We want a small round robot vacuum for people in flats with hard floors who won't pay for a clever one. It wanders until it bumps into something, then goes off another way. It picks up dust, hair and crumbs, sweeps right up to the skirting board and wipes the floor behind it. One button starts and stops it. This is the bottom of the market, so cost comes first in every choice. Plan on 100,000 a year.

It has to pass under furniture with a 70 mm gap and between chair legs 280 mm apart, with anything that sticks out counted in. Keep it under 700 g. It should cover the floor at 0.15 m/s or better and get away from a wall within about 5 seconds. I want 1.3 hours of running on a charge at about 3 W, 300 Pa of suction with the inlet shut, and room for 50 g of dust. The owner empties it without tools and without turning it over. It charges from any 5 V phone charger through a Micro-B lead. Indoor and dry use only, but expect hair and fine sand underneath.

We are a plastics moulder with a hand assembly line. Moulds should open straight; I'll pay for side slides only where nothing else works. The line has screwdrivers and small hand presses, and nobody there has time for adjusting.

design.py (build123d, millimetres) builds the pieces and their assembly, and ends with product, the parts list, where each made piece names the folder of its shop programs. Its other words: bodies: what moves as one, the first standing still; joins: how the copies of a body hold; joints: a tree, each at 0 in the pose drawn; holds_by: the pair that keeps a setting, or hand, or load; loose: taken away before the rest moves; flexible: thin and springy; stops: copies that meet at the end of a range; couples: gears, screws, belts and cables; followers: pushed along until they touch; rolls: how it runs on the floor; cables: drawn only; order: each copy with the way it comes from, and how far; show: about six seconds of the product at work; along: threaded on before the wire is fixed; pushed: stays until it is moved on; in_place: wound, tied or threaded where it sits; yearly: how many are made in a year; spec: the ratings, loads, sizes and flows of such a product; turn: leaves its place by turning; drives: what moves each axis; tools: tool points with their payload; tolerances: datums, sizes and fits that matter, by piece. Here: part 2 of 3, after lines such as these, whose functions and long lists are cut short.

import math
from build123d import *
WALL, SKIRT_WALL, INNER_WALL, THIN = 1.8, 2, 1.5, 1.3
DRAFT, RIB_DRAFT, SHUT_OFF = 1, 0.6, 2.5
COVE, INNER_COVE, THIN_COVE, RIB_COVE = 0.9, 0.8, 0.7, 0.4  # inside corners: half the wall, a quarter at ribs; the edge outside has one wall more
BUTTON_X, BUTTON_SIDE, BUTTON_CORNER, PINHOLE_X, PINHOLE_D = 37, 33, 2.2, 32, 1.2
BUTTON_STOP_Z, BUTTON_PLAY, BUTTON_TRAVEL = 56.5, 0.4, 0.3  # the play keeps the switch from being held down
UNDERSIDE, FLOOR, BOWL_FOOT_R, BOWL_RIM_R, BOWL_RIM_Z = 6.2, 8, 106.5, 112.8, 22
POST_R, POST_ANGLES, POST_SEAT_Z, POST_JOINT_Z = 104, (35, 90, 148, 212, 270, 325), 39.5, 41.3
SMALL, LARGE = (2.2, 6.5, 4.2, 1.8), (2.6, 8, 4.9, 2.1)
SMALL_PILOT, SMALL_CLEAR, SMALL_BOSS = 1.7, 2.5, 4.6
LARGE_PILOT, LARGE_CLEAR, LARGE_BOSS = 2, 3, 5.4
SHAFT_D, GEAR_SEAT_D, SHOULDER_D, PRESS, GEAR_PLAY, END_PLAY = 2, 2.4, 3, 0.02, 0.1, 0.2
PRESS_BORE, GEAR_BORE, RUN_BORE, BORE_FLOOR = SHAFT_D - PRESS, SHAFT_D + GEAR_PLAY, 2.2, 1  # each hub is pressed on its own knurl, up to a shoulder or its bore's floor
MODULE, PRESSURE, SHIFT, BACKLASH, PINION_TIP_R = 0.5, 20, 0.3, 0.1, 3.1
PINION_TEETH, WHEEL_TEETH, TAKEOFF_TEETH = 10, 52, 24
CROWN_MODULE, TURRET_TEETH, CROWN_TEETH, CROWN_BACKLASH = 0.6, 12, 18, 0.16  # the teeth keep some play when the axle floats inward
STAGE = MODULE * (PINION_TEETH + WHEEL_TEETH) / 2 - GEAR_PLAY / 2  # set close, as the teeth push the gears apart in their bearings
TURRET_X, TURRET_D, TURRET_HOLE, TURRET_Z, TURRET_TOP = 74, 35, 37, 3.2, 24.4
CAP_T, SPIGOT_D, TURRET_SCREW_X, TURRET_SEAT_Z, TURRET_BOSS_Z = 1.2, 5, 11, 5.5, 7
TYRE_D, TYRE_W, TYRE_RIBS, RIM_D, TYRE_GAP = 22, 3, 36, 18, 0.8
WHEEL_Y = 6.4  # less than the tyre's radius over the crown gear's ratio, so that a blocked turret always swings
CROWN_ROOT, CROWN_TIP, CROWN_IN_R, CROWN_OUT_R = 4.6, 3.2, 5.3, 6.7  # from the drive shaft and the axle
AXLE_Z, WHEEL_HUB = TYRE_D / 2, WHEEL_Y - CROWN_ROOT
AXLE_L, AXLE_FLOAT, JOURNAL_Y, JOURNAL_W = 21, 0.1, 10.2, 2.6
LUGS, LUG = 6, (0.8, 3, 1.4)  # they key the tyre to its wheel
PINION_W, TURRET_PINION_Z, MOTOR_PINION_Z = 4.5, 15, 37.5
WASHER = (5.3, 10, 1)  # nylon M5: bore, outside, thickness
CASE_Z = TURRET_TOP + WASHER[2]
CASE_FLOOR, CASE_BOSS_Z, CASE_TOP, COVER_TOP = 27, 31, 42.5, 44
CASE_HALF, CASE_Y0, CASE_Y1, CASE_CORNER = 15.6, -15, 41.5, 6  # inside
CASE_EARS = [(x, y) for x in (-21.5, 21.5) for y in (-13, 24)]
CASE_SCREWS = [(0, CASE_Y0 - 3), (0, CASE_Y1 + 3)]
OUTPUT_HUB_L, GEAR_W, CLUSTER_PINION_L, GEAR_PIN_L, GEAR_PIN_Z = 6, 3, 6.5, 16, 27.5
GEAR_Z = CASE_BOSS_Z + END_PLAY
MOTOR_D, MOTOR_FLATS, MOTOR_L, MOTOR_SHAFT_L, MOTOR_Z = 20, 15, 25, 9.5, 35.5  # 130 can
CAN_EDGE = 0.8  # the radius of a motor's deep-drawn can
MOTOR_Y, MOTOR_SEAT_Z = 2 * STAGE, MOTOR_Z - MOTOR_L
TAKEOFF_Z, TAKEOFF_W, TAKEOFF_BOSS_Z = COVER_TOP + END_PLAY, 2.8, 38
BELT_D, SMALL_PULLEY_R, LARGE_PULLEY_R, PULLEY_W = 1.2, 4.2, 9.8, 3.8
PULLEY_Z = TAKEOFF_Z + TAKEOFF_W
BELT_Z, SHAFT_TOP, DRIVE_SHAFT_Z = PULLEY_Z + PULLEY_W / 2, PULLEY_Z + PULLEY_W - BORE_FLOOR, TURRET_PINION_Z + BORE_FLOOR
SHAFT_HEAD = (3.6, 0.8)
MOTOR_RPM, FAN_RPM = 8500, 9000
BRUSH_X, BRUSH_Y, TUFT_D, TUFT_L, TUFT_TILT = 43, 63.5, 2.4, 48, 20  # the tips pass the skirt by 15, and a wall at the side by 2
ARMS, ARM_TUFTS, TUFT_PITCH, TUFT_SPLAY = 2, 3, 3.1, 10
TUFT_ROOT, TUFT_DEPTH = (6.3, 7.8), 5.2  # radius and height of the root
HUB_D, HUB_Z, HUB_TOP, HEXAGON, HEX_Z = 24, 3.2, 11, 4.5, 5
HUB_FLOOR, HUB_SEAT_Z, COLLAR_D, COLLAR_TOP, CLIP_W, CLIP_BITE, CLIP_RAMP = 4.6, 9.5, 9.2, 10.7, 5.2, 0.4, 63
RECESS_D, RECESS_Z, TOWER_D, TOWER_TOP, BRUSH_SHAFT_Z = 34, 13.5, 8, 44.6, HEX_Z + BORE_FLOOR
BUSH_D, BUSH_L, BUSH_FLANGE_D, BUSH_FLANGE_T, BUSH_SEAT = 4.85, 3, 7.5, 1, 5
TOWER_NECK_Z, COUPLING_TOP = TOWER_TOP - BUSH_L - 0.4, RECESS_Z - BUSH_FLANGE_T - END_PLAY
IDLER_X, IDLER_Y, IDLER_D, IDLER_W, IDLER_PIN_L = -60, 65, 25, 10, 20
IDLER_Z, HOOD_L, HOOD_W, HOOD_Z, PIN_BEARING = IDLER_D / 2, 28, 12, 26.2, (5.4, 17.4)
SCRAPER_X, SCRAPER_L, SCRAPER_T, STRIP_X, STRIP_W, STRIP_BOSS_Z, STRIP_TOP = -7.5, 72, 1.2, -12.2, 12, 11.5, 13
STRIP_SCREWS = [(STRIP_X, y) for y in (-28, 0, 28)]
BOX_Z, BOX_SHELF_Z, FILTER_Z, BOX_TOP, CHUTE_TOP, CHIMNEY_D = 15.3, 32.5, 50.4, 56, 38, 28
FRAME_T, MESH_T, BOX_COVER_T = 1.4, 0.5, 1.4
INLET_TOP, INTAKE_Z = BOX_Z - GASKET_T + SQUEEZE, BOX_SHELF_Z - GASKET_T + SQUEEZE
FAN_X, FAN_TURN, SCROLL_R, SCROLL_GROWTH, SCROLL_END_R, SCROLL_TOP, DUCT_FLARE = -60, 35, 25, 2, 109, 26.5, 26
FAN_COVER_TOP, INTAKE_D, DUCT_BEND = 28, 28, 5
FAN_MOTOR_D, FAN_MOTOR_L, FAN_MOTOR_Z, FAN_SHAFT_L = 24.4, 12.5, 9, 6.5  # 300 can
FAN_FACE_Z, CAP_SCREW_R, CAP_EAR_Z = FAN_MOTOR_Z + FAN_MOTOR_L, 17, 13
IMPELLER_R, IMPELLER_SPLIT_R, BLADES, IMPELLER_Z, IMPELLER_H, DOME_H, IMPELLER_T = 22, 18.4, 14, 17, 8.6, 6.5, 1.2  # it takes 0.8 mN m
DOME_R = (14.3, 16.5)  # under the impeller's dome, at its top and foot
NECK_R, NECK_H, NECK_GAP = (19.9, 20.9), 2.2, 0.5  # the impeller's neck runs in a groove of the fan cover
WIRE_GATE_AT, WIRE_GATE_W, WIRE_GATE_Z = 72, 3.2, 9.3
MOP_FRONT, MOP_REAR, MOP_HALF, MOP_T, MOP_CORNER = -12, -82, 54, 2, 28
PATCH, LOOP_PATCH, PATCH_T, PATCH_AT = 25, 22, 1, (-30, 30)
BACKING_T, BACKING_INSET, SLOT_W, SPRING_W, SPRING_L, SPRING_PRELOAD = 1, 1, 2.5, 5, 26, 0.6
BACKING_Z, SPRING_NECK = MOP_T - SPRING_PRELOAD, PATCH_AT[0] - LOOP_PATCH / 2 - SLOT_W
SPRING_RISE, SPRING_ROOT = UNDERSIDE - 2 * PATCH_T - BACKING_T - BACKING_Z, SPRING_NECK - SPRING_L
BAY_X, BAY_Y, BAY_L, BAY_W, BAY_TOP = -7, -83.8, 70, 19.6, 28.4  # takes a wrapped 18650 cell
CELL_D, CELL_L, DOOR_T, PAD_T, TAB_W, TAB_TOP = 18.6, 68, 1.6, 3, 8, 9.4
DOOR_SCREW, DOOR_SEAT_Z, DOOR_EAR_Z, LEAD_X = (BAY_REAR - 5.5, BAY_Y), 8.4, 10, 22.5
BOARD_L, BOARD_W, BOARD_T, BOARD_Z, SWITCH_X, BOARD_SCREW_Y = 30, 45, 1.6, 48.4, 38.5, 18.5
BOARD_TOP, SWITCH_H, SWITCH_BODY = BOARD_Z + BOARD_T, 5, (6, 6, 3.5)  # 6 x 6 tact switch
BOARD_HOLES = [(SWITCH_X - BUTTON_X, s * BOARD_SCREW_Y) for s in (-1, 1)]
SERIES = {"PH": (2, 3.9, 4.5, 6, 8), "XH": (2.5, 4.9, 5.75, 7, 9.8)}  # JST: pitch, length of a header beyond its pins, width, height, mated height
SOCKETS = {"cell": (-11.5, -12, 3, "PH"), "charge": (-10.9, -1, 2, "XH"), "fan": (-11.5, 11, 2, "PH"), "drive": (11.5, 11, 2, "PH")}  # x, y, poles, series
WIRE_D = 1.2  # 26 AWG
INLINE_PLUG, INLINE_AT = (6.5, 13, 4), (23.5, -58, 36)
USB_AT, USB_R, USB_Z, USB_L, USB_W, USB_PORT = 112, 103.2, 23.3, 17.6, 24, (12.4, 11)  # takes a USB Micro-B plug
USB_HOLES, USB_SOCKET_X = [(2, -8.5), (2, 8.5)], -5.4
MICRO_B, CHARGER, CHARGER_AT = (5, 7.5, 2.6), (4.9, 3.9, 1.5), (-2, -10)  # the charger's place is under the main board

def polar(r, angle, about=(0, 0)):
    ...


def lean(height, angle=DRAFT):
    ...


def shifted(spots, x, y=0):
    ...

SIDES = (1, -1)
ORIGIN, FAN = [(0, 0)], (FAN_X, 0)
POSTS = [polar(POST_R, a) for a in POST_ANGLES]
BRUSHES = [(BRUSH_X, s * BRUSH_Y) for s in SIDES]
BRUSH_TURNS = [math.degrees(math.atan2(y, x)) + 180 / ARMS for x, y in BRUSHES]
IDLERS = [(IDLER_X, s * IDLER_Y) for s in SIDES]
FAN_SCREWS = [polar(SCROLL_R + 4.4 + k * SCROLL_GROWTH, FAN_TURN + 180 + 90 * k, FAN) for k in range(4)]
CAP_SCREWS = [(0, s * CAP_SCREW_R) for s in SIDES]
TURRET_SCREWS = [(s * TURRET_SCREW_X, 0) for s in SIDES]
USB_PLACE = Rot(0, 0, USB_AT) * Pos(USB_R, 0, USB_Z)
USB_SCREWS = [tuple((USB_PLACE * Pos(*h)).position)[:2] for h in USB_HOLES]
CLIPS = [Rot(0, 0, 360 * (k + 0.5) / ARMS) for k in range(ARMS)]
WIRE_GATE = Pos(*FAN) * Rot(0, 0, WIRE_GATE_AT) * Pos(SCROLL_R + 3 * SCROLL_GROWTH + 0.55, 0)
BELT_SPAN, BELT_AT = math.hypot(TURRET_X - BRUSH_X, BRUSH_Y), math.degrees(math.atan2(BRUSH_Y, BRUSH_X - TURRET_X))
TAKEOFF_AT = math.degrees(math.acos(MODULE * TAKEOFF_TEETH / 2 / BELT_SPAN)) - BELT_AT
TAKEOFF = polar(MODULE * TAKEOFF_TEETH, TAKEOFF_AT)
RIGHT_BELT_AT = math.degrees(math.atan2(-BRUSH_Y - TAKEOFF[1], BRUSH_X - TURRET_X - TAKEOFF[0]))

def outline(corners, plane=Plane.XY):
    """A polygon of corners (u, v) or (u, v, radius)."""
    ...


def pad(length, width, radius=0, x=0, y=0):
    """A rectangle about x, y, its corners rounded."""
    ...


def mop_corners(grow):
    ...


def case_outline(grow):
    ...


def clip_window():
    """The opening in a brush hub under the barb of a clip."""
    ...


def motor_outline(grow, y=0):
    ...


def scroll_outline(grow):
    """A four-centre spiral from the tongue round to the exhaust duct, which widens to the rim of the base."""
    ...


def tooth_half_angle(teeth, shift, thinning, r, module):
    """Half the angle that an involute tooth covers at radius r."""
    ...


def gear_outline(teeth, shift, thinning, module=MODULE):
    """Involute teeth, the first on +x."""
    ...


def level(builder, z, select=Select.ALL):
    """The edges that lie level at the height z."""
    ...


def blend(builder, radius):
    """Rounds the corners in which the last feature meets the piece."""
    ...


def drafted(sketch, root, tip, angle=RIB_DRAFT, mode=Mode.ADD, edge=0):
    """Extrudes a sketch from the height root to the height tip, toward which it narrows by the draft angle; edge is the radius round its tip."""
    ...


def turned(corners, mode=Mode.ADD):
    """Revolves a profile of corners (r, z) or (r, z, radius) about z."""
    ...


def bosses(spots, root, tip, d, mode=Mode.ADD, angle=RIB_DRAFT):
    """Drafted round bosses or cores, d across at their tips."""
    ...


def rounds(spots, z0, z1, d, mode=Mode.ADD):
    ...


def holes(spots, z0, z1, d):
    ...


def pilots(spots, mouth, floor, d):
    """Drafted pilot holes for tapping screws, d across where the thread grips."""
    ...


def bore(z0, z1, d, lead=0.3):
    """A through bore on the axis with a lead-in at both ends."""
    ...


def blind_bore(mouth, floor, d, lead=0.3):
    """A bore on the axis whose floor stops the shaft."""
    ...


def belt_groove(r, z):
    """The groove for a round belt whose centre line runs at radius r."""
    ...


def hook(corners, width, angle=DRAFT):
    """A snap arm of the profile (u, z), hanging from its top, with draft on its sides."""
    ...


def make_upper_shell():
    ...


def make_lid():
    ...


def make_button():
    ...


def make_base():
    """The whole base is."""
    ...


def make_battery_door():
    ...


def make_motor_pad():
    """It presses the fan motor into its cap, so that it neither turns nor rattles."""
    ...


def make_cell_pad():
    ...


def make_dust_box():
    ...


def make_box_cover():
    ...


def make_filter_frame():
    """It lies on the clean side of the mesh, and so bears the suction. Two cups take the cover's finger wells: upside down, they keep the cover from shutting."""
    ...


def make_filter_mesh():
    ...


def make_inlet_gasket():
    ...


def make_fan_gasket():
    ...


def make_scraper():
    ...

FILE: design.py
def make_clamp_strip():
    lip = FLOOR + SCRAPER_T - 0.2
    with BuildPart() as strip:
        drafted(pad(STRIP_W, SCRAPER_L + 1, 1.5, STRIP_X), lip, STRIP_TOP, DRAFT)
        drafted(pad(STRIP_W - 2 * INNER_WALL, SCRAPER_L - 2, 0.5, STRIP_X), lip - 1, STRIP_BOSS_Z, DRAFT, Mode.SUBTRACT)
        holes(STRIP_SCREWS, STRIP_BOSS_Z, STRIP_TOP, SMALL_CLEAR)
    return strip.part


def make_fan_cover():
    r, under = INTAKE_D / 2, INTAKE_Z - 1.4
    inner, outer, rib_z = NECK_R[0] - NECK_GAP, NECK_R[1] + NECK_GAP, IMPELLER_Z + IMPELLER_H + 0.8
    with BuildPart() as cover:
        with BuildSketch(Plane.XY.offset(SCROLL_TOP)):
            add(scroll_outline(INNER_WALL))
            with Locations(*FAN_SCREWS):
                Circle(3.2)
        extrude(amount=FAN_COVER_TOP - SCROLL_TOP)
        # a lip that enters the scroll, and the tongue that shuts the wires' slot
        drafted(scroll_outline(-0.1), SCROLL_TOP + 0.5, SCROLL_TOP - 1.5, DRAFT)
        drafted(scroll_outline(-1.2), SCROLL_TOP - 2, SCROLL_TOP, 0, Mode.SUBTRACT)
        drafted(WIRE_GATE * pad(1.4, WIRE_GATE_W + 0.2), SCROLL_TOP + 0.5, WIRE_GATE_Z)
        # the raised intake; its wall and a rib form the groove that keeps the air from running back over the impeller
        with Locations(FAN):
            turned([(0, SCROLL_TOP + 0.5), (outer + INNER_WALL + 0.1, SCROLL_TOP + 0.5), (outer + INNER_WALL, INTAKE_Z, 1), (0, INTAKE_Z)])
            turned([(0, SCROLL_TOP - 1), (outer + 0.03, SCROLL_TOP - 1), (outer, under), (0, under)], Mode.SUBTRACT)
            turned([(inner - 1.1, under + 0.3), (inner - 1, rib_z), (inner - 0.03, rib_z), (inner, under + 0.3)])
        # grille
        with BuildSketch(Plane.XY.offset(under - 1).shift_origin((*FAN, under - 1))):
            Circle(r)
            Circle(r * 0.65, mode=Mode.SUBTRACT)
            Circle(r * 0.65 - THIN)
            Circle(3, mode=Mode.SUBTRACT)
            with PolarLocations(0, 3):
                Rectangle(2 * r + 2, THIN, mode=Mode.SUBTRACT)
        extrude(amount=3, mode=Mode.SUBTRACT)
        holes(FAN_SCREWS, SCROLL_TOP, FAN_COVER_TOP, SMALL_CLEAR)
    return cover.part


def make_fan_motor_cap():
    r, t = FAN_MOTOR_D / 2 + 0.1, 1.2
    with BuildPart() as cap:
        drafted(pad(7, 2 * CAP_SCREW_R + 6.4, 3.2), CAP_EAR_Z, CAP_EAR_Z + INNER_WALL, 0)
        turned([(0, CAP_EAR_Z), (r + t + 0.15, CAP_EAR_Z), (r + t, FAN_FACE_Z + t, 1.5 * t), (0, FAN_FACE_Z + t)])
        fillet(level(cap, CAP_EAR_Z + INNER_WALL, Select.NEW), THIN_COVE)
        turned([(0, CAP_EAR_Z), (r + 0.4, CAP_EAR_Z), (r + 0.1, CAP_EAR_Z + 0.3), (r, FAN_FACE_Z, t / 2), (0, FAN_FACE_Z)], Mode.SUBTRACT)
        holes(ORIGIN, FAN_FACE_Z, FAN_FACE_Z + t, 6.6)
        holes(CAP_SCREWS, CAP_EAR_Z, CAP_EAR_Z + INNER_WALL, SMALL_CLEAR)
    return cap.part


def blade_outline(r0, r1):
    """The part of a backward-swept blade between two radii."""
    with BuildSketch(mode=Mode.PRIVATE) as sketch:
        with BuildLine():
            ThreePointArc(polar(14.5, 0), polar(IMPELLER_SPLIT_R, -14), polar(IMPELLER_R + 1, -31))
        trace(line_width=IMPELLER_T + 0.05)
        Circle(r1, mode=Mode.INTERSECT)
        Circle(r0, mode=Mode.SUBTRACT)
    return sketch.sketch


def impeller_split(z):
    """The radius of the cone that parts dome and ring at the height z."""
    return IMPELLER_SPLIT_R + lean(z, 3)


def make_impeller():
    """The ring lies outside the dome, so the mould opens straight: the blades draw upward inside it and downward under it."""
    t, top, (r0, r1) = IMPELLER_T, IMPELLER_H, DOME_R
    split = lambda z: (impeller_split(z), z)
    with BuildPart(mode=Mode.PRIVATE) as inner:
        drafted(blade_outline(r1 - 0.5, IMPELLER_R), 0, top, DRAFT)
        turned([(r0 + 0.4, DOME_H + t / 2), (r1 + 0.4, t / 2), split(t / 2), split(top - t / 2), (r0 + 0.4, top - t / 2)], Mode.INTERSECT)
    with BuildPart(mode=Mode.PRIVATE) as outer:
        drafted(blade_outline(r1 - 0.5, IMPELLER_R - 0.2), top - t / 2, t / 2, DRAFT)
        turned([(0, 0), split(0), split(top), (0, top)], Mode.SUBTRACT)
    with BuildPart() as impeller:
        turned([(0, DOME_H), (r0, DOME_H), (r1, 0), split(0), split(t), (r1 + 0.8, t), (r0 + 0.8, DOME_H + t), (2.6, DOME_H + t), (2.4, DOME_H + 4.5), (0, DOME_H + 4.5)])
        turned([split(top - t), (IMPELLER_R, top - t), (IMPELLER_R, top), (NECK_R[1], top), (NECK_R[1] - 0.03, top + NECK_H),
                (NECK_R[0] + 0.03, top + NECK_H), (NECK_R[0], top), split(top)])
        with PolarLocations(0, BLADES):
            add([inner.part, outer.part])
        bore(DOME_H, DOME_H + 4.5, PRESS_BORE)
    return impeller.part


def make_mop_cloth():
    with BuildPart() as cloth:
        extrude(outline(mop_corners(0)), MOP_T)
    return cloth.part


def spring_line(z):
    """A spring of the mop's backing from the side, z over its underside: level at its root, sloping, and level again in its pad."""
    return [(MOP_REAR, z), (SPRING_ROOT, z), (SPRING_NECK, SPRING_RISE + z), (MOP_FRONT, SPRING_RISE + z)]


def spring_outline(grow, side):
    (x, y), root, square, arm = PATCH_AT, SPRING_ROOT - 2, LOOP_PATCH / 2 + grow, SPRING_W / 2 + grow
    half = [(root, arm), (x - square, arm), (x - square, square), (x + square, square)]
    return Pos(0, side * y) * outline([*[(u, -v) for u, v in half], *half[::-1]])


def make_mop_backing():
    """A plate sewn on the cloth. It hangs from the hook patches on two leaf springs, which are moulded 0.6 higher than they sit, and so it is drawn that far into the cloth."""
    with BuildPart(mode=Mode.PRIVATE) as springs:
        extrude(outline([*spring_line(0), *spring_line(BACKING_T)[::-1]], Plane.XZ), MOP_HALF, both=True)
        with BuildSketch():
            add([spring_outline(0, s) for s in SIDES])
        extrude(amount=SPRING_RISE + BACKING_T, mode=Mode.INTERSECT)
    with BuildPart() as backing:
        extrude(outline(mop_corners(-BACKING_INSET)), BACKING_T)
        for s in SIDES:
            extrude(spring_outline(SLOT_W, s), BACKING_T, mode=Mode.SUBTRACT)
        add(springs.part)
    return backing.part


# ---------------------------------------------------------------- gearbox and turret
def make_gearbox_case():
    with BuildPart() as case:
        drafted(case_outline(INNER_WALL), CASE_Z + 0.5, CASE_TOP)
        bosses(CASE_SCREWS, CASE_Z + 0.5, CASE_TOP, SMALL_BOSS)
        fillet(case.edges(Select.NEW).filter_by(lambda edge: edge.length > SMALL_BOSS), INNER_COVE)
        with BuildSketch(Plane.XY.offset(CASE_Z)):
            add(pad(2 * CASE_EARS[-1][0] + 9, 50, 4.5, 0, (CASE_EARS[0][1] + CASE_EARS[-1][1]) / 2 - 2))
            add(pad(2 * CASE_HALF + 5, 30, 9, 0, CASE_Y1 - 8.5))
        extrude(amount=CASE_FLOOR - CASE_Z)
        blend(case, THIN_COVE)
        drafted(case_outline(0.15), CASE_TOP + 1, CASE_FLOOR, mode=Mode.SUBTRACT, edge=THIN_COVE)
        # sockets that set the case on the bosses of the base
        rounds(CASE_EARS, CASE_Z - 1.2, CASE_Z + 0.5, LARGE_BOSS + 2.4)
        blend(case, RIB_COVE)
        holes(CASE_EARS, CASE_Z - 1.2, CASE_Z, LARGE_BOSS + 0.3)
        holes(CASE_EARS, CASE_Z, CASE_FLOOR, LARGE_CLEAR)
        # motor pocket, open across its floor for the leads
        drafted(motor_outline(INNER_WALL + 0.1, MOTOR_Y), CASE_Z + 0.5, MOTOR_SEAT_Z - INNER_WALL, edge=THIN_COVE + THIN)
        blend(case, INNER_COVE)
        drafted(motor_outline(INNER_WALL, MOTOR_Y), CASE_FLOOR - 0.5, CASE_BOSS_Z + 2)
        blend(case, THIN_COVE)
        drafted(motor_outline(0.3, MOTOR_Y), CASE_BOSS_Z + 3, MOTOR_SEAT_Z, mode=Mode.SUBTRACT, edge=THIN_COVE)
        drafted(pad(12, MOTOR_D + 4, 0, 0, MOTOR_Y), MOTOR_SEAT_Z - 2, MOTOR_SEAT_Z + 2, DRAFT, Mode.SUBTRACT)
        # turret bearing, its ribs and the seat of the gear pin
        bosses(ORIGIN, CASE_FLOOR - 0.5, CASE_BOSS_Z, SPIGOT_D + 3.4)
        blend(case, THIN_COVE)
        bosses([(0, STAGE)], CASE_FLOOR - 0.5, CASE_BOSS_Z, SMALL_BOSS)
        blend(case, THIN_COVE)
        drafted(pad(2 * CASE_HALF + INNER_WALL, 1.1), CASE_FLOOR - 0.5, CASE_BOSS_Z - 0.5)
        blend(case, RIB_COVE)
        drafted(pad(1.1, STAGE - CASE_Y0 + 0.8, 0, 0, (STAGE + CASE_Y0 - 0.8) / 2), CASE_FLOOR - 0.5, CASE_BOSS_Z - 0.5)
        blend(case, RIB_COVE)
        r = (SPIGOT_D + GEAR_PLAY) / 2
        turned([(0, CASE_Z), (r + 0.3, CASE_Z), (r, CASE_Z + 0.3), (r - lean(CASE_BOSS_Z - CASE_Z, RIB_DRAFT), CASE_BOSS_Z), (0, CASE_BOSS_Z)], Mode.SUBTRACT)
        with Locations((0, STAGE)):
            blind_bore(CASE_BOSS_Z, GEAR_PIN_Z, PRESS_BORE)
        pilots(CASE_SCREWS, CASE_TOP, CASE_FLOOR + 3.5, SMALL_PILOT)
    return case.part


def make_gearbox_cover():
    mouth = MOTOR_Z - 2.2
    with BuildPart(mode=Mode.PRIVATE) as collar:
        drafted(motor_outline(INNER_WALL, MOTOR_Y), CASE_TOP + 0.5, mouth)
        drafted(motor_outline(0.08, MOTOR_Y), mouth - 0.1, CASE_TOP, mode=Mode.SUBTRACT, edge=THIN_COVE)
        drafted(motor_outline(0.5, MOTOR_Y), mouth - 0.1, mouth + 0.7, 30, Mode.SUBTRACT)
        drafted(pad(40, 20, 0, 0, MOTOR_Y + 6.5), CASE_TOP + 1, mouth - 1, DRAFT, Mode.INTERSECT)
    with BuildPart() as cover:
        # a lip that enters the case; it is open behind the motor's collar
        drafted(case_outline(0), CASE_TOP + 0.5, CASE_TOP - 1.2, DRAFT)
        drafted(case_outline(-1.1), CASE_TOP - 2, CASE_TOP + 1, 0, Mode.SUBTRACT)
        drafted(pad(MOTOR_D - 1, 4, 0, 0, CASE_Y1), CASE_TOP - 2, CASE_TOP + 1, 0, Mode.SUBTRACT)
        with BuildSketch(Plane.XY.offset(CASE_TOP)):
            add(case_outline(INNER_WALL))
            with Locations(*CASE_SCREWS):
                Circle(3.2)
        extrude(amount=COVER_TOP - CASE_TOP)
        # bearings of the drive shaft, the take-off shaft and the gear pin
        bosses(ORIGIN, CASE_TOP + 0.5, CASE_TOP - 1.3, SMALL_BOSS)
        blend(cover, INNER_COVE)
        bosses([TAKEOFF], CASE_TOP + 0.5, TAKEOFF_BOSS_Z, SMALL_BOSS)
        blend(cover, INNER_COVE)
        holes([(0, 0), TAKEOFF], TAKEOFF_BOSS_Z, COVER_TOP, GEAR_BORE)
        rounds([(0, STAGE)], GEAR_Z + CLUSTER_PINION_L + GEAR_W + 0.3, COVER_TOP + 0.8, SMALL_BOSS)
        blend(cover, THIN_COVE)
        holes([(0, STAGE)], CASE_BOSS_Z, GEAR_PIN_Z + GEAR_PIN_L + 0.3, GEAR_BORE)
        # a collar keeps the motor's pinion in mesh, and two posts hold the motor down
        add(collar.part)
        fillet(cover.edges(Select.NEW).filter_by(GeomType.CIRCLE), THIN_COVE)
        bosses([(s * 7.5, MOTOR_Y) for s in SIDES], CASE_TOP + 0.5, MOTOR_Z, 2.6, angle=DRAFT)
        blend(cover, RIB_COVE)
        holes([(0, MOTOR_Y)], CASE_TOP, COVER_TOP, SHAFT_D + 1.2)
        holes(CASE_SCREWS, CASE_TOP, COVER_TOP, SMALL_CLEAR)
    return cover.part


def make_pinion():
    with BuildPart() as pinion:
        extrude(gear_outline(PINION_TEETH, SHIFT, 0), PINION_W, dir=(0, 0, 1))
        bore(0, PINION_W, PRESS_BORE, 0.2)
    return pinion.part


def make_turret_pinion():
    with BuildPart() as pinion:
        extrude(gear_outline(TURRET_TEETH, SHIFT, BACKLASH / 2, CROWN_MODULE), PINION_W, dir=(0, 0, 1))
        blind_bore(PINION_W, BORE_FLOOR, SHOULDER_D - PRESS)
    return pinion.part


def gear_wheel(z):
    """A toothed rim on a web."""
    extrude(Pos(0, 0, z) * gear_outline(WHEEL_TEETH, -SHIFT, BACKLASH), GEAR_W, dir=(0, 0, 1))
    r = MODULE * WHEEL_TEETH / 2 - 2.2
    for face, depth in ((z, 0.8), (z + GEAR_W, -0.8)):
        turned([(3.5, face), (r, face), (r - 0.2, face + depth), (3.7, face + depth)], Mode.SUBTRACT)


def make_cluster_gear():
    with BuildPart() as gear:
        gear_wheel(CLUSTER_PINION_L)
        extrude(gear_outline(PINION_TEETH, SHIFT, 0), CLUSTER_PINION_L, dir=(0, 0, 1))
        bore(0, CLUSTER_PINION_L + GEAR_W, GEAR_BORE, 0.2)
    return gear.part


def make_output_gear():
    with BuildPart() as gear:
        gear_wheel((OUTPUT_HUB_L - GEAR_W) / 2)
        rounds(ORIGIN, 0, OUTPUT_HUB_L, 6.6)
        bore(0, OUTPUT_HUB_L, GEAR_SEAT_D - PRESS, 0.1)
    return gear.part


def crown_section(r):
    """A crown tooth at radius r is the rack that the pinion meshes with there."""
    roll = r * TURRET_TEETH / CROWN_TEETH
    slope = math.tan(math.acos(CROWN_MODULE * TURRET_TEETH / 2 * math.cos(math.radians(PRESSURE)) / roll))
    half = lambda y: math.pi * r / CROWN_TEETH - roll * tooth_half_angle(TURRET_TEETH, SHIFT, 0, roll, CROWN_MODULE) - (roll - y) * slope - CROWN_BACKLASH / 2
    tip, knee = CROWN_TIP + 0.15 * (r - CROWN_IN_R), CROWN_ROOT - 0.3
    flank = [(half(knee) + 0.02, WHEEL_Y - CROWN_ROOT - 0.05), (half(knee), WHEEL_Y - knee), (half(tip), WHEEL_Y - tip)]
    return outline([*flank, *[(-u, z) for u, z in flank[::-1]]], Plane.YZ.offset(r))


def make_crown_gear():
    """It is also the left wheel: the teeth stand on its web, and its rim carries the tyre."""
    r, w, web = RIM_D / 2, TYRE_W / 2, WHEEL_HUB - 1.5
    with BuildPart(mode=Mode.PRIVATE) as tooth:
        loft([crown_section(at) for at in (CROWN_IN_R, (CROWN_IN_R + CROWN_OUT_R) / 2, CROWN_OUT_R)], ruled=True)
    with BuildPart() as gear:
        turned([(0, -WHEEL_HUB), (2.6, -WHEEL_HUB), (2.8, web), (r - 1.5, web), (r - 1.3, -w), (r - 0.3, -w), (r, 0.3 - w), (r, w - 0.3), (r - 0.3, w),
                (CROWN_OUT_R + 0.6, w), (CROWN_OUT_R + 0.3, WHEEL_HUB), (0, WHEEL_HUB)])
        with PolarLocations(0, CROWN_TEETH):
            add(tooth.part)
        with PolarLocations(r, LUGS):
            Box(*LUG)
        bore(-WHEEL_HUB, WHEEL_HUB, PRESS_BORE, 0.2)
    return gear.part


def make_takeoff_pulley():
    with BuildPart() as pulley:
        extrude(gear_outline(TAKEOFF_TEETH, 0, BACKLASH / 2), TAKEOFF_W, dir=(0, 0, 1))
        rounds(ORIGIN, TAKEOFF_W, TAKEOFF_W + PULLEY_W, 2 * SMALL_PULLEY_R + BELT_D + 0.2)
        belt_groove(SMALL_PULLEY_R, TAKEOFF_W + PULLEY_W / 2)
        turned([(2.3, 0), (4.1, 0), (3.9, 1.6), (2.5, 1.6)], Mode.SUBTRACT)
        blind_bore(0, SHAFT_TOP - TAKEOFF_Z, PRESS_BORE)
    return pulley.part


def make_brush_pulley():
    hub = PULLEY_Z - TOWER_TOP - BUSH_FLANGE_T - END_PLAY
    with BuildPart() as pulley:
        rounds(ORIGIN, 0, PULLEY_W, 2 * LARGE_PULLEY_R + BELT_D + 0.2)
        belt_groove(LARGE_PULLEY_R, PULLEY_W / 2)
        with BuildSketch():
            Circle(LARGE_PULLEY_R - 2)
            Circle(2.5, mode=Mode.SUBTRACT)
            with PolarLocations(0, 2, 0, 180):
                Rectangle(2 * LARGE_PULLEY_R, 1, mode=Mode.SUBTRACT)
        extrude(amount=PULLEY_W - THIN, mode=Mode.SUBTRACT)
        rounds(ORIGIN, -hub, 0, 5)
        blind_bore(-hub, SHAFT_TOP - PULLEY_Z, PRESS_BORE)
    return pulley.part


def axle_bearings(root):
    """Two walls outside the wheels, with half of a blind bearing in each; the axle's ends bear on their floors, and so set the depth of mesh."""
    for s in SIDES:
        drafted(pad(6, JOURNAL_W + 2 * lean(root - AXLE_Z, RIB_DRAFT), 0, 0, s * JOURNAL_Y), root, AXLE_Z)
    with Locations((0, 0, AXLE_Z)):
        Cylinder(RUN_BORE / 2, AXLE_L + 2 * AXLE_FLOAT, rotation=(90, 0, 0), mode=Mode.SUBTRACT)


def make_turret_cup():
    r, rim, roof = TURRET_D / 2, TURRET_Z + CAP_T, TURRET_TOP - 1.4
    hub, top = TURRET_PINION_Z + PINION_W + END_PLAY, CASE_BOSS_Z - END_PLAY
    with BuildPart() as cup:
        turned([(r, rim), (r - 0.25, TURRET_TOP, THIN_COVE + THIN), (SPIGOT_D / 2, TURRET_TOP), (SPIGOT_D / 2 - lean(top - TURRET_TOP, RIB_DRAFT), top - 0.4), (SPIGOT_D / 2 - 0.4, top), (0, top), (0, hub),
                (2.9, hub), (3, roof, THIN_COVE), (r - 0.25 - THIN, roof, THIN_COVE), (r - THIN, rim)])
        axle_bearings(roof + 0.5)
        fillet(level(cup, roof).filter_by(GeomType.LINE), THIN_COVE)
        bosses(TURRET_SCREWS, roof + 0.5, TURRET_BOSS_Z, SMALL_BOSS)
        blend(cup, THIN_COVE)
        pilots(TURRET_SCREWS, TURRET_BOSS_Z, roof - 3.5, SMALL_PILOT)
        bore(hub, top, SHOULDER_D + GEAR_PLAY, 0.2)
    return cup.part


def make_turret_cap():
    r, top = TURRET_D / 2, TURRET_Z + CAP_T
    with BuildPart() as cap:
        turned([(0, TURRET_Z), (r - 0.5, TURRET_Z), (r, TURRET_Z + 0.5), (r, top), (r - THIN - 0.12, top), (r - THIN - 0.3, top + 1.2), (r - 2.55, top + 1.2), (r - 2.6, top), (0, top)])
        axle_bearings(top - 0.5)
        bosses(TURRET_SCREWS, top - 0.5, TURRET_BOSS_Z, SMALL[2] + 2.8)
        holes(TURRET_SCREWS, TURRET_Z, TURRET_SEAT_Z, SMALL[2] + 0.4)
        holes(TURRET_SCREWS, TURRET_SEAT_Z, TURRET_BOSS_Z, SMALL_CLEAR)
        drafted(pad(7, 3, 0.5, 0, CROWN_TIP + 0.8), top + 0.1, top - 0.4, 0, Mode.SUBTRACT)  # room for the crown gear's teeth
        for s in SIDES:
            drafted(pad(19.6, TYRE_W + 2 * TYRE_GAP, 0.8, 0, s * WHEEL_Y), TURRET_Z - 1, top + 0.1, 0, Mode.SUBTRACT)
    return cap.part


def make_wheel():
    r, w = RIM_D / 2, TYRE_W / 2
    half = [(0, WHEEL_HUB), (2.6, WHEEL_HUB), (2.8, 0.7), (r - 1.5, 0.7), (r - 1.3, w), (r - 0.3, w), (r, w - 0.3)]
    with BuildPart() as wheel:
        turned([*half, *[(u, -z) for u, z in half[::-1]]])
        with PolarLocations(r, LUGS):
            Box(*LUG)
        bore(-WHEEL_HUB, WHEEL_HUB, PRESS_BORE, 0.2)
    return wheel.part


def make_tyre():
    step = 360 / TYRE_RIBS
    with BuildPart() as tyre:
        extrude(outline([polar(TYRE_D / 2 - depth, (k + part) * step) for k in range(TYRE_RIBS) for part, depth in ((-0.25, 0), (0.25, 0), (0.5, 0.5))]), TYRE_W / 2, both=True)
        holes(ORIGIN, -TYRE_W, TYRE_W, RIM_D - 0.3)
        with PolarLocations(RIM_D / 2, LUGS):
            Box(*LUG, mode=Mode.SUBTRACT)
    return tyre.part


def rod_profile(z0, z1):
    r, c = SHAFT_D / 2, 0.2
    return [(0, z0), (r - c, z0), (r, z0 + c), (r, z1 - c), (r - c, z1), (0, z1)]


def axle_profile():
    """The wheels stop on the two shoulders of its thick middle."""
    rod, r = rod_profile(-AXLE_L / 2, AXLE_L / 2), SHAFT_D / 2
    return [*rod[:3], (r, -CROWN_ROOT), (SHOULDER_D / 2, -CROWN_ROOT), (SHOULDER_D / 2, CROWN_ROOT), (r, CROWN_ROOT), *rod[3:]]


def make_axle():
    with BuildPart() as axle:
        turned(axle_profile())
    return axle.part


def drive_shaft_profile():
    """It steps down twice: the output gear passes the pulley's knurl freely, and stops on a shoulder."""
    r, seat, shoulder = SHOULDER_D / 2, GEAR_SEAT_D / 2, GEAR_Z - DRIVE_SHAFT_Z
    return [(0, 0), (r - 0.2, 0), (r, 0.2), (r, shoulder), (seat, shoulder), (seat, shoulder + OUTPUT_HUB_L), (SHAFT_D / 2, shoulder + OUTPUT_HUB_L + 0.5),
            *rod_profile(0, SHAFT_TOP - DRIVE_SHAFT_Z)[3:]]


def make_drive_shaft():
    with BuildPart() as shaft:
        turned(drive_shaft_profile())
    return shaft.part


def make_brush_shaft():
    with BuildPart() as shaft:
        turned(rod_profile(0, SHAFT_TOP - BRUSH_SHAFT_Z))
    return shaft.part


def takeoff_shaft_profile():
    r, h = SHAFT_HEAD[0] / 2, SHAFT_HEAD[1]
    return [(0, -h), (r - 0.2, -h), (r, 0.2 - h), (r, 0), (SHAFT_D / 2, 0), *rod_profile(0, SHAFT_TOP - TAKEOFF_BOSS_Z + END_PLAY)[3:]]


def make_takeoff_shaft():
    with BuildPart() as shaft:
        turned(takeoff_shaft_profile())
    return shaft.part


# ---------------------------------------------------------------- brushes and idlers
def hexagon(across):
    return outline([polar(across / math.sqrt(3), 30 + 60 * k) for k in range(6)])


def make_brush_bush():
    r = BUSH_D / 2
    with BuildPart() as bush:
        turned([(0, -BUSH_L), (r - 0.3, -BUSH_L), (r, 0.3 - BUSH_L), (r, 0), (BUSH_FLANGE_D / 2, 0), (BUSH_FLANGE_D / 2, BUSH_FLANGE_T), (0, BUSH_FLANGE_T)])
        bore(-BUSH_L, BUSH_FLANGE_T, RUN_BORE, 0.2)
    return bush.part


def make_brush_coupling():
    with BuildPart() as coupling:
        drafted(hexagon(HEXAGON), HEX_Z, HUB_SEAT_Z, 0)
        chamfer(coupling.edges().group_by(Axis.Z)[0], 0.3)
        rounds(ORIGIN, HUB_SEAT_Z, COLLAR_TOP, COLLAR_D)
        rounds(ORIGIN, COLLAR_TOP, COUPLING_TOP, 5.5)
        blind_bore(COUPLING_TOP, BRUSH_SHAFT_Z, PRESS_BORE)
    return coupling.part


def tuft_places():
    """Each arm is a fan of tufts; a tuft runs along the z of its place, outward and down."""
    fan = [n - (ARM_TUFTS - 1) / 2 for n in range(ARM_TUFTS)]
    return [Rot(0, 0, 360 * k / ARMS) * Pos(TUFT_ROOT[0], n * TUFT_PITCH, TUFT_ROOT[1]) * Rot(0, 0, n * TUFT_SPLAY) * Rot(0, 90 + TUFT_TILT, 0) for k in range(ARMS) for n in fan]


def hub_profile(inset):
    """The dish of a brush hub from its axis to its rim; the wall stands square to the tufts."""
    rim = HUB_D / 2 - inset
    return [(0, HUB_Z + inset), (rim - lean(HUB_TOP - HUB_Z - inset, TUFT_TILT), HUB_Z + inset, 2 - inset), (rim, HUB_TOP)]


def make_brush_hub(drilled=True):
    root, inner, wall, r = HUB_FLOOR - 0.5, TUFT_ROOT[0] + 0.6, HUB_FLOOR - HUB_Z, COLLAR_D / 2
    with BuildPart() as hub:
        with PolarLocations(0, ARMS):
            drafted(pad(HUB_D / 2 - inner, ARM_TUFTS * TUFT_PITCH + 2.4, 0, (HUB_D / 2 + inner) / 2), root, HUB_TOP - 0.8, DRAFT)
        turned([*hub_profile(wall / 2), (0, HUB_TOP)], Mode.INTERSECT)
        turned([*hub_profile(0), *hub_profile(wall)[::-1]])
        bosses(ORIGIN, root, HUB_SEAT_Z, 6.8, angle=DRAFT)
        drafted(hexagon(HEXAGON + 0.15), HUB_SEAT_Z, HUB_FLOOR, 0, Mode.SUBTRACT)
        # two clips click over the coupling's collar; their ramps let go at a pull of about 10 N
        tip, top, crest = r - CLIP_BITE, COLLAR_TOP + 1.5, COLLAR_TOP + lean(CLIP_BITE + 0.07, 90 - CLIP_RAMP)
        with Locations(*CLIPS):
            drafted(clip_window(), HUB_Z - 0.1, HUB_FLOOR + 0.1, SHUT_OFF, Mode.SUBTRACT)
            add(hook([(r + 0.38, root), (r + 0.07, COLLAR_TOP), (tip, crest), (tip, COLLAR_TOP + 0.65), (r + 0.2, top), (r + 0.8, top), (r + 1.25, root)], CLIP_W))
        if drilled:
            with Locations(*tuft_places()):
                Cylinder(TUFT_D / 2, HUB_D, align=(Align.CENTER, Align.CENTER, Align.MIN), mode=Mode.SUBTRACT)
    return hub.part


def make_idler():
    r, w = IDLER_D / 2, IDLER_W / 2
    half = [(0, w + 0.5), (2.4, w + 0.5), (2.6, 0.8), (r - 2.2, 0.8), (r - 2.05, w)]
    with BuildPart() as idler:
        with BuildSketch(Plane.XZ):
            with BuildLine():
                Polyline(*[(u, z) for u, z in half[::-1]], *[(u, -z) for u, z in half], (r - 0.9, -w))
                ThreePointArc((r - 0.9, -w), (r, 0), (r - 0.9, w))
                Line((r - 0.9, w), half[-1])
            make_face()
        revolve(axis=Axis.Z)
        bore(-w - 0.5, w + 0.5, RUN_BORE)
    return idler.part

# ---------------------------------------------------------------- boards
def make_main_board():
    with BuildPart() as board:
        extrude(pad(BOARD_L, BOARD_W), BOARD_T)
        holes(BOARD_HOLES, 0, BOARD_T, SMALL_CLEAR)
    return board.part


def make_charging_board():
    with BuildPart() as board:
        extrude(pad(USB_L, USB_W), BOARD_T)
        holes(USB_HOLES, 0, BOARD_T, SMALL_CLEAR)
    return board.part


# ---------------------------------------------------------------- bought parts
def make_screw(d, length, head_d, head_h):
    with BuildPart() as screw:
        turned([(0, -length), (0.1 * d, -length), (d / 2, 0.8 * d - length), (d / 2, 0), (head_d / 2, 0), (head_d / 2, 0.58 * head_h), (head_d / 3, head_h), (0, head_h)])
        with Locations((0, 0, head_h)):
            for turn in (0, 90):
                Box(0.55 * head_d, 0.2 * d, head_h, rotation=(0, 0, turn), mode=Mode.SUBTRACT)
    return screw.part


def make_pin(length):
    with BuildPart() as pin:
        turned(rod_profile(0, length))
    return pin.part


def make_thrust_washer():
    with BuildPart() as washer:
        rounds(ORIGIN, 0, WASHER[2], WASHER[1])
        holes(ORIGIN, 0, WASHER[2], WASHER[0])
    return washer.part


def make_drive_motor():
    with BuildPart() as can:
        drafted(motor_outline(0), 0, -MOTOR_L, 0, edge=THIN_COVE)
        rounds(ORIGIN, -MOTOR_L - 2, -MOTOR_L, 10)
        rounds(ORIGIN, 0, 1.6, 6)
        with Locations(*[(s * 3.5, 6, -MOTOR_L - 0.5) for s in SIDES]):
            Box(1.5, 0.4, 2)
        holes(ORIGIN, -MOTOR_L + 1, 2, SHAFT_D + 0.06)
        holes(ORIGIN, -MOTOR_L + 4, -3, 13.4)
    return can.part


def make_drive_rotor():
    with BuildPart() as rotor:
        turned(rod_profile(-MOTOR_L + 1.1, MOTOR_SHAFT_L))
        rounds(ORIGIN, -MOTOR_L + 4.1, -3.1, 12.8)
    return rotor.part


def make_fan_motor():
    with BuildPart() as can:
        rounds(ORIGIN, -FAN_MOTOR_L, 0, FAN_MOTOR_D)
        fillet(level(can, 0), CAN_EDGE)
        rounds(ORIGIN, 0, 0.8, 6.2)
        holes(ORIGIN, -FAN_MOTOR_L + 0.5, 1, SHAFT_D + 0.06)
        holes(ORIGIN, -FAN_MOTOR_L + 2, -1.5, 18.6)
    return can.part


def make_fan_rotor():
    with BuildPart() as rotor:
        turned(rod_profile(-FAN_MOTOR_L + 0.6, FAN_SHAFT_L))
        rounds(ORIGIN, -FAN_MOTOR_L + 2.1, -1.6, 18)
    return rotor.part


def make_belt():
    """A round belt from the take-off pulley at the origin to the brush pulley on +x."""
    wrap = math.degrees(math.acos((SMALL_PULLEY_R - LARGE_PULLEY_R) / BELT_SPAN))
    with BuildPart() as belt:
        with BuildLine() as path:
            for s in SIDES:
                Line(polar(SMALL_PULLEY_R, s * wrap), polar(LARGE_PULLEY_R, s * wrap, (BELT_SPAN, 0)))
            CenterArc((0, 0), SMALL_PULLEY_R, wrap, 360 - 2 * wrap)
            CenterArc((BELT_SPAN, 0), LARGE_PULLEY_R, -wrap, 2 * wrap)
        loop = path.wire()
        with BuildSketch(Plane(loop @ 0, z_dir=loop % 0)):
            Circle(BELT_D / 2)
        sweep(path=loop)
    return belt.part


def make_tuft():
    """A bundle of bristles as the floor bends it; free, its tip would lie about 8 below the floor."""
    stub, strand, tilt = TUFT_DEPTH + 2, 0.26, math.radians(TUFT_TILT)
    with BuildPart() as tuft:
        rounds(ORIGIN, 0, stub + 0.5, TUFT_D + 0.1)
        for k in range(-3, 4):
            low = 0.55 * (-1) ** k if abs(k) < 3 else 0
            drop = TUFT_ROOT[1] - stub * math.sin(tilt) - low * math.cos(tilt) - strand - (0.8 if low < 0 else 0)
            with Locations(Pos(low, 0.29 * k, stub) * Rot(-1.5 * k, math.degrees(math.asin(drop / (TUFT_L - stub))) - TUFT_TILT, 0)):
                Cylinder(strand, TUFT_L - stub, align=(Align.CENTER, Align.CENTER, Align.MIN))
    return tuft.part


def make_cell():
    with BuildPart() as cell:
        turned([(0, 0), (CELL_D / 2, 0, 0.6), (CELL_D / 2, CELL_L, 0.6), (0, CELL_L)])
    return cell.part


def make_switch():
    with BuildPart() as switch:
        extrude(pad(*SWITCH_BODY[:2]), SWITCH_BODY[2])
        holes(ORIGIN, 1.5 - BUTTON_TRAVEL, SWITCH_BODY[2], 3.6)
    return switch.part


def make_switch_plunger():
    with BuildPart() as plunger:
        rounds(ORIGIN, 1.5, SWITCH_H, 3.5)
    return plunger.part


def make_socket(poles, series):
    """A JST header; its poles lie along y, the first toward -y, and its key slot faces -x."""
    pitch, ends, width, height, _ = SERIES[series]
    length = (poles - 1) * pitch + ends
    with BuildPart() as socket:
        extrude(pad(width, length), height)
        drafted(pad(width - 1, length - 1), 1.5, height, 0, Mode.SUBTRACT)
        drafted(pad(2, 1.2, 0, -width / 2), 1.5, height, 0, Mode.SUBTRACT)
    return socket.part


def make_plug(poles, series):
    pitch, ends, width, height, mated = SERIES[series]
    length = (poles - 1) * pitch + ends - 0.1
    with BuildPart() as plug:
        drafted(pad(width - 0.96, length - 0.86), 1.5, height, 0)
        drafted(pad(1, 1, 0, 0.55 - width / 2), 2, height, 0)
        drafted(pad(width, length), height, mated, 0)
    return plug.part


def make_inline_plug():
    with BuildPart() as plug:
        Box(*INLINE_PLUG)
        chamfer(plug.edges().filter_by(Axis.Y).group_by(Axis.Z)[-1], 0.8)
    return plug.part


def make_micro_b_socket():
    """Its mouth faces +x."""
    with BuildPart() as socket:
        extrude(pad(*MICRO_B[:2]), MICRO_B[2])
        drafted(pad(MICRO_B[0] - 0.6, MICRO_B[1] - 0.8, 0, 0.6), 0.4, MICRO_B[2] - 0.4, 0, Mode.SUBTRACT)
    return socket.part


def make_charger():
    with BuildPart() as charger:
        extrude(pad(*CHARGER[:2]), CHARGER[2])
    return charger.part


def make_patch(side):
    with BuildPart() as patch:
        extrude(pad(side, side, 1), PATCH_T)
    return patch.part


if __name__ == "__main__":
    small, large, takeoff, tyre = make_screw(*SMALL), make_screw(*LARGE), make_takeoff_pulley(), make_tyre()
    belt, pulley, brush_shaft, coupling, hub, tuft = make_belt(), make_brush_pulley(), make_brush_shaft(), make_brush_coupling(), make_brush_hub(), make_tuft()
    bush, idler, idler_pin, hooks, loops = make_brush_bush(), make_idler(), make_pin(IDLER_PIN_L), make_patch(PATCH), make_patch(LOOP_PATCH)
    drive, upward, across = Pos(TURRET_X, 0), Rot(180, 0, 0), Rot(90, 0, 0)
    brushes = [Pos(x, y) * Rot(0, 0, turn) for (x, y), turn in zip(BRUSHES, BRUSH_TURNS)]
    socket, plug, charge_socket, charge_plug = [make(*SOCKETS[name][2:]) for name in ("fan", "charge") for make in (make_socket, make_plug)]
    cell_socket, charge_inlet, *sockets = [Pos(BUTTON_X + x, y, BOARD_Z) * Rot(0, 180, 0) for x, y, *_ in SOCKETS.values()]
    charge_ends = [charge_inlet, USB_PLACE * Pos(USB_SOCKET_X, 0, BOARD_T)]
    assembly = Compound(children=[
        Location() * make_base(),  # Base-1
        Location() * make_upper_shell(),  # Upper shell-1
        Location() * make_lid(),  # Lid-1
        Pos(BUTTON_X, 0) * make_button(),  # Button-1
        *[Pos(*p, POST_SEAT_Z) * upward * large for p in POSTS],  # Large screw
        Pos(BUTTON_X, 0, BOARD_Z) * make_main_board(),  # Main board-1
        Pos(BUTTON_X + CHARGER_AT[0], CHARGER_AT[1], BOARD_Z) * Rot(0, 180, 0) * make_charger(),  # Charger-1
        Pos(SWITCH_X, 0, BOARD_TOP) * make_switch(),  # Tact switch-1
        Pos(SWITCH_X, 0, BOARD_TOP) * make_switch_plunger(),  # Switch plunger-1
        *[Pos(*p, BOARD_Z) * upward * small for p in shifted(BOARD_HOLES, BUTTON_X)],  # Small screw
        USB_PLACE * make_charging_board(),  # Charging board-1
        USB_PLACE * Pos((USB_L - MICRO_B[0]) / 2, 0, BOARD_T) * make_micro_b_socket(),  # Micro-B socket-1
        *[Pos(*p, USB_Z + BOARD_T) * small for p in USB_SCREWS],  # Small screw
        Pos(BAY_X - CELL_L / 2, BAY_Y, BAY_TOP - CELL_D / 2) * Rot(0, 90, 0) * make_cell(),  # Battery cell-1
        cell_socket * make_socket(*SOCKETS["cell"][2:]),  # Cell socket-1
        cell_socket * make_plug(*SOCKETS["cell"][2:]),  # Cell plug-1
        Pos(*INLINE_AT) * make_inline_plug(),  # Inline plug-1
        *[place * socket for place in sockets],  # Socket
        *[place * plug for place in sockets],  # Plug
        *[place * charge_socket for place in charge_ends],  # Charge socket
        *[place * charge_plug for place in charge_ends],  # Charge plug
        Location() * make_battery_door(),  # Battery door-1
        Pos(BAY_X, BAY_Y, UNDERSIDE + DOOR_T) * make_cell_pad(),  # Cell pad-1
        Pos(*DOOR_SCREW, DOOR_SEAT_Z) * upward * small,  # Small screw-5
        drive * make_gearbox_case(),  # Gearbox case-1
        drive * make_gearbox_cover(),  # Gearbox cover-1
        *[drive * Pos(*p, COVER_TOP) * small for p in CASE_SCREWS],  # Small screw
        *[drive * Pos(*p, CASE_FLOOR) * large for p in CASE_EARS],  # Large screw
        drive * Pos(0, MOTOR_Y, MOTOR_Z) * make_drive_motor(),  # Drive motor-1
        drive * Pos(0, MOTOR_Y, MOTOR_Z) * make_drive_rotor(),  # Drive rotor-1
        drive * Pos(0, MOTOR_Y, MOTOR_PINION_Z) * make_pinion(),  # Pinion-1
        drive * Pos(0, STAGE, GEAR_PIN_Z) * make_pin(GEAR_PIN_L),  # Gear pin-1
        drive * Pos(0, STAGE, GEAR_Z) * make_cluster_gear(),  # Cluster gear-1
        drive * Pos(0, 0, GEAR_Z) * Rot(0, 0, 90) * make_output_gear(),  # Output gear-1
        drive * Pos(0, 0, DRIVE_SHAFT_Z) * make_drive_shaft(),  # Drive shaft-1
        drive * Pos(0, 0, TURRET_PINION_Z) * Rot(0, 0, 90) * make_turret_pinion(),  # Turret pinion-1
        drive * Pos(0, 0, TURRET_TOP) * make_thrust_washer(),  # Thrust washer-1
        drive * make_turret_cup(),  # Turret cup-1
        drive * make_turret_cap(),  # Turret cap-1
        *[drive * Pos(*p, TURRET_SEAT_Z) * upward * small for p in TURRET_SCREWS],  # Small screw
        drive * Pos(0, 0, AXLE_Z) * across * make_axle(),  # Axle-1
        drive * Pos(0, WHEEL_Y, AXLE_Z) * across * make_crown_gear(),  # Crown gear-1
        drive * Pos(0, -WHEEL_Y, AXLE_Z) * across * make_wheel(),  # Wheel-1
        *[drive * Pos(0, s * WHEEL_Y, AXLE_Z) * across * tyre for s in SIDES],  # Tyre
        drive * Pos(0, 0, TAKEOFF_Z) * Rot(0, 0, TAKEOFF_AT) * takeoff,  # Take-off pulley-1
        drive * Pos(*TAKEOFF, TAKEOFF_Z) * Rot(0, 0, TAKEOFF_AT + 180 / TAKEOFF_TEETH) * takeoff,  # Take-off pulley-2
        drive * Pos(*TAKEOFF, TAKEOFF_BOSS_Z - END_PLAY) * make_takeoff_shaft(),  # Take-off shaft-1
        drive * Pos(0, 0, BELT_Z) * Rot(0, 0, BELT_AT) * belt,  # Belt-1
        drive * Pos(*TAKEOFF, BELT_Z) * Rot(0, 0, RIGHT_BELT_AT) * belt,  # Belt-2
        *[place * Pos(0, 0, PULLEY_Z) * pulley for place in brushes],  # Brush pulley
        *[place * Pos(0, 0, BRUSH_SHAFT_Z) * brush_shaft for place in brushes],  # Brush shaft
        *[Pos(*p, TOWER_TOP) * bush for p in BRUSHES],  # Brush bush
        *[Pos(*p, RECESS_Z) * upward * bush for p in BRUSHES],  # Brush bush
        *[place * coupling for place in brushes],  # Brush coupling
        *[place * hub for place in brushes],  # Brush hub
        *[place * root * tuft for place in brushes for root in tuft_places()],  # Bristle tuft
        *[Pos(*p, IDLER_Z) * across * idler for p in IDLERS],  # Idler
        *[Pos(x, y + IDLER_PIN_L / 2, IDLER_Z) * across * idler_pin for x, y in IDLERS],  # Idler pin
        Location() * make_scraper(),  # Scraper-1
        Location() * make_clamp_strip(),  # Clamp strip-1
        *[Pos(*p, STRIP_TOP) * small for p in STRIP_SCREWS],  # Small screw
        Pos(0, 0, INLET_TOP) * make_inlet_gasket(),  # Inlet gasket-1
        Pos(*FAN, FLOOR) * make_motor_pad(),  # Motor pad-1
        Pos(*FAN, FAN_FACE_Z) * make_fan_motor(),  # Fan motor-1
        Pos(*FAN, FAN_FACE_Z) * make_fan_rotor(),  # Fan rotor-1
        Pos(*FAN) * make_fan_motor_cap(),  # Fan motor cap-1
        *[Pos(*p, CAP_EAR_Z + INNER_WALL) * small for p in shifted(CAP_SCREWS, FAN_X)],  # Small screw
        Pos(*FAN, IMPELLER_Z) * make_impeller(),  # Impeller-1
        Location() * make_fan_cover(),  # Fan cover-1
        *[Pos(*p, FAN_COVER_TOP) * small for p in FAN_SCREWS],  # Small screw
        Pos(*FAN, INTAKE_Z) * make_fan_gasket(),  # Fan gasket-1
        Location() * make_dust_box(),  # Dust box-1
        Pos(0, 0, FILTER_Z + MESH_T) * make_filter_frame(),  # Filter frame-1
        Pos(0, 0, FILTER_Z) * make_filter_mesh(),  # Filter mesh-1
        Location() * make_box_cover(),  # Box cover-1
        *[Pos(PATCH_AT[0], s * PATCH_AT[1], UNDERSIDE - PATCH_T) * hooks for s in SIDES],  # Hook patch
        *[Pos(PATCH_AT[0], s * PATCH_AT[1], UNDERSIDE - 2 * PATCH_T) * loops for s in SIDES],  # Loop patch
        Pos(0, 0, BACKING_Z) * make_mop_backing(),  # Mop backing-1
        Location() * make_mop_cloth(),  # Mop cloth-1
    ])


# ---------------------------------------------------------------- the product
def copies(name, first, last=None):
    return [f"{name}-{k}" for k in range(first, (last or first) + 1)]


def made(name, material, finish):
    return {name: {"folder": name.lower().replace(" ", "_").replace("-", ""), "material": material, "finish": finish}}


def hinge(name, on, at, axis=(0, 0, 1)):
    return {"name": name, "type": "hinge", "on": on, "moves": name, "at": list(at), "axis": list(axis)}


def put(names, way, travel):
    return {"put": [names] if isinstance(names, str) else names, "from": list(way), "travel": travel}


def lead(socket, colours, starts, heading, way, spread):
    """The wires of one lead, side by side from their terminals along a way and up into a socket of the main board.
    A point of the way is x, y, z, and then its heading where a slot sets it; there the wires lie level, elsewhere along spread."""
    x, y, poles, series = SOCKETS[socket]
    pitch, *_, mated = SERIES[series]
    beside = [Vector(w[3:]).cross(Vector(UP)) if w[3:] and not w[5] else Vector(spread) for w in way]
    wires = []
    for k, (colour, start) in enumerate(zip(colours, starts)):
        place = k - (poles - 1) / 2
        end = Vector(BUTTON_X + x, y + place * pitch, BOARD_Z - mated)
        points = [Vector(start), *[Vector(p[:3]) + b * place * (WIRE_D + 0.1) for p, b in zip(way, beside)], end - Vector(0, 0, 2), end]
        between = [Vector(w[3:]) if w[3:] else (b - p).normalized() + (p - a).normalized() for w, a, p, b in zip(way, points, points[1:], points[2:])]
        headings = [Vector(heading), *between, Vector(UP), Vector(UP)]
        wires.append({"d": WIRE_D, "finish": f"{colour} plastic", "through": [["frame", list(p), list(h.normalized())] for p, h in zip(points, headings)]})
    return wires


def through(forks, layer):
    """The points of a lead that lies in these forks, on the floor or on another lead."""
    return [(*polar(k * 1.5, heading, (x, y)), FLOOR + (layer + 0.6) * (WIRE_D + 0.1), *polar(1, heading), 0) for x, y, heading in forks for k in (-1, 1)]


UP, DOWN, LEFT, RIGHT = (0, 0, 1), (0, 0, -1), (0, 1, 0), (0, -1, 0)
WHITE, BLACK, NATURAL = "#f4f4f2 plastic", "black plastic", "#ece9df plastic"
DRIVE_MOTOR = f"brushed DC motor 130, 3.7 V 1.3 W, {MOTOR_RPM} rpm, with knurled shaft and 100 nF suppression capacitor"
FAN_MOTOR = f"brushed DC motor 300 with carbon brushes, 3.7 V 1.6 W, {FAN_RPM} rpm, with knurled shaft and 100 nF suppression capacitor"
SWITCH = "tact switch 6 x 6 x 5 with return spring, 2.5 N, 12 V 50 mA"
SPUR = WHEEL_TEETH / PINION_TEETH
SHAFT_SPEED = 6 * MOTOR_RPM / SPUR ** 2
MAIN_SOCKETS = ["Cell socket-1", "Charge socket-1", *copies("Socket", 1, 2)]
CHARGE_PITCH, *_, CHARGE_MATED = SERIES["XH"]
SIDE_NAMES = (("left", 1), ("right", 2))

product = {
    "name": "Small round robot vacuum",
    "yearly": 100000,
    "pieces": {
        **made("Upper shell", "ABS", WHITE), **made("Lid", "ABS", WHITE), **made("Button", "ABS", WHITE), **made("Base", "ABS", WHITE),
        **made("Battery door", "ABS", WHITE), **made("Cell pad", "foam", "black foam"), **made("Motor pad", "foam", "black foam"),
        **made("Dust box", "PP", "#dfe3e2 plastic"), **made("Box cover", "PP", "#dfe3e2 plastic"), **made("Filter frame", "PP", NATURAL),
        **made("Filter mesh", "fabric", "white fabric"), **made("Inlet gasket", "foam", "black foam"), **made("Fan gasket", "foam", "black foam"),
        **made("Scraper", "TPE", "black rubber"), **made("Clamp strip", "ABS", BLACK), **made("Mop cloth", "fabric", "#e3cf8a fabric"),
        "Mop backing": {"folder": "mop_backing", "material": "PP", "finish": NATURAL, "flexible": True},
        **made("Fan cover", "ABS", BLACK), **made("Fan motor cap", "ABS", BLACK), **made("Impeller", "PP", "#dfe3e2 plastic"),
        **made("Gearbox case", "ABS", BLACK), **made("Gearbox cover", "acetal (POM)", BLACK),
        **made("Turret cup", "acetal (POM)", BLACK), **made("Turret cap", "acetal (POM)", BLACK), **made("Brush bush", "PA6", NATURAL),
        **made("Pinion", "acetal (POM)", NATURAL), **made("Cluster gear", "PA6", NATURAL), **made("Output gear", "acetal (POM)", NATURAL),
        **made("Turret pinion", "PA6", NATURAL), **made("Crown gear", "acetal (POM)", NATURAL),
        **made("Take-off pulley", "acetal (POM)", NATURAL), **made("Brush pulley", "acetal (POM)", NATURAL),
        **made("Wheel", "ABS", BLACK), **made("Tyre", "TPE", "black rubber"), **made("Idler", "PP", BLACK),
        **made("Brush coupling", "acetal (POM)", BLACK), **made("Brush hub", "PP", BLACK),
        **made("Axle", "stainless steel 304", "stainless steel"), **made("Drive shaft", "stainless steel 304", "stainless steel"),
        **made("Take-off shaft", "stainless steel 304", "stainless steel"), **made("Brush shaft", "stainless steel 304", "stainless steel"),
        **made("Main board", "FR4", "green plastic"), **made("Charging board", "FR4", "green plastic"),
        "Small screw": {"bought": f"TAPPING {SMALL[0]}x{SMALL[1]}"},
        "Large screw": {"bought": f"TAPPING {LARGE[0]}x{LARGE[1]}"},
        "Gear pin": {"bought": f"ISO2338 {SHAFT_D}x{GEAR_PIN_L}"},
        "Idler pin": {"bought": f"ISO2338 {SHAFT_D}x{IDLER_PIN_L}"},
        "Thrust washer": {"bought": "NYLON M5"},
        "Drive motor": {"bought": DRIVE_MOTOR, "material": "steel", "finish": "zinc steel", "grams": 12},
        "Drive rotor": {"bought": DRIVE_MOTOR, "material": "steel", "finish": "steel", "grams": 5},
        "Fan motor": {"bought": FAN_MOTOR, "material": "steel", "finish": "zinc steel", "grams": 15},
        "Fan rotor": {"bought": FAN_MOTOR, "material": "steel", "finish": "steel", "grams": 7},
        "Tact switch": {"bought": SWITCH, "material": "PA6", "finish": BLACK, "grams": 0.2},
        "Switch plunger": {"bought": SWITCH, "material": "PA6", "finish": BLACK, "grams": 0.05},
        "Battery cell": {"bought": "lithium-ion battery 3.7 V 1.2 Ah, one wrapped 18650 cell with protection circuit, 10k NTC thermistor and keyed 3-wire lead",
                         "material": "steel", "finish": "#8a5fb0 plastic", "grams": 36},
        "Cell socket": {"bought": "JST PH header B3B-PH-K, 3 poles, 2 A", "material": "PA6", "finish": NATURAL, "grams": 0.2},
        "Cell plug": {"bought": "JST PH plug PHR-3 with crimp terminals, 2 A", "material": "PA6", "finish": NATURAL, "grams": 0.2},
        "Socket": {"bought": "JST PH header B2B-PH-K, 2 poles, 2 A", "material": "PA6", "finish": NATURAL, "grams": 0.15},
        "Plug": {"bought": "JST PH plug PHR-2 with crimp terminals, 2 A", "material": "PA6", "finish": NATURAL, "grams": 0.15},
        "Charge socket": {"bought": "JST XH header B2B-XH-A, 2 poles, 3 A", "material": "PA6", "finish": NATURAL, "grams": 0.25},
        "Charge plug": {"bought": "JST XH plug XHP-2 with crimp terminals, 3 A", "material": "PA6", "finish": NATURAL, "grams": 0.25},
        "Inline plug": {"bought": "keyed wire-to-wire connector pair, 3 poles, 3 A", "material": "PA6", "finish": "red plastic", "grams": 0.6},
        "Micro-B socket": {"bought": "USB Micro-B socket for board mounting, shell tabs soldered through the board, 5 V 1 A", "material": "steel", "finish": "steel", "grams": 0.3},
        "Charger": {"bought": "linear charger IC for one lithium-ion cell, SO-8, 5 V in, 4.2 V out, set to 0.5 A, with thermistor input", "material": "PA6", "finish": BLACK, "grams": 0.1},
        "Belt": {"bought": "round drive belt, NBR, 1.2 mm cord, 167 mm long, stretched 11 % as fitted", "material": "rubber NBR", "finish": "black rubber", "grams": 0.25},
        "Bristle tuft": {"bought": "tuft of 100 nylon bristles, 0.2 mm filament, folded round a wire staple", "material": "PA6", "finish": BLACK, "grams": 0.2, "flexible": True},
        "Hook patch": {"bought": "self-adhesive hook tape 25 x 25", "material": "PA6", "finish": "white fabric", "grams": 0.3},
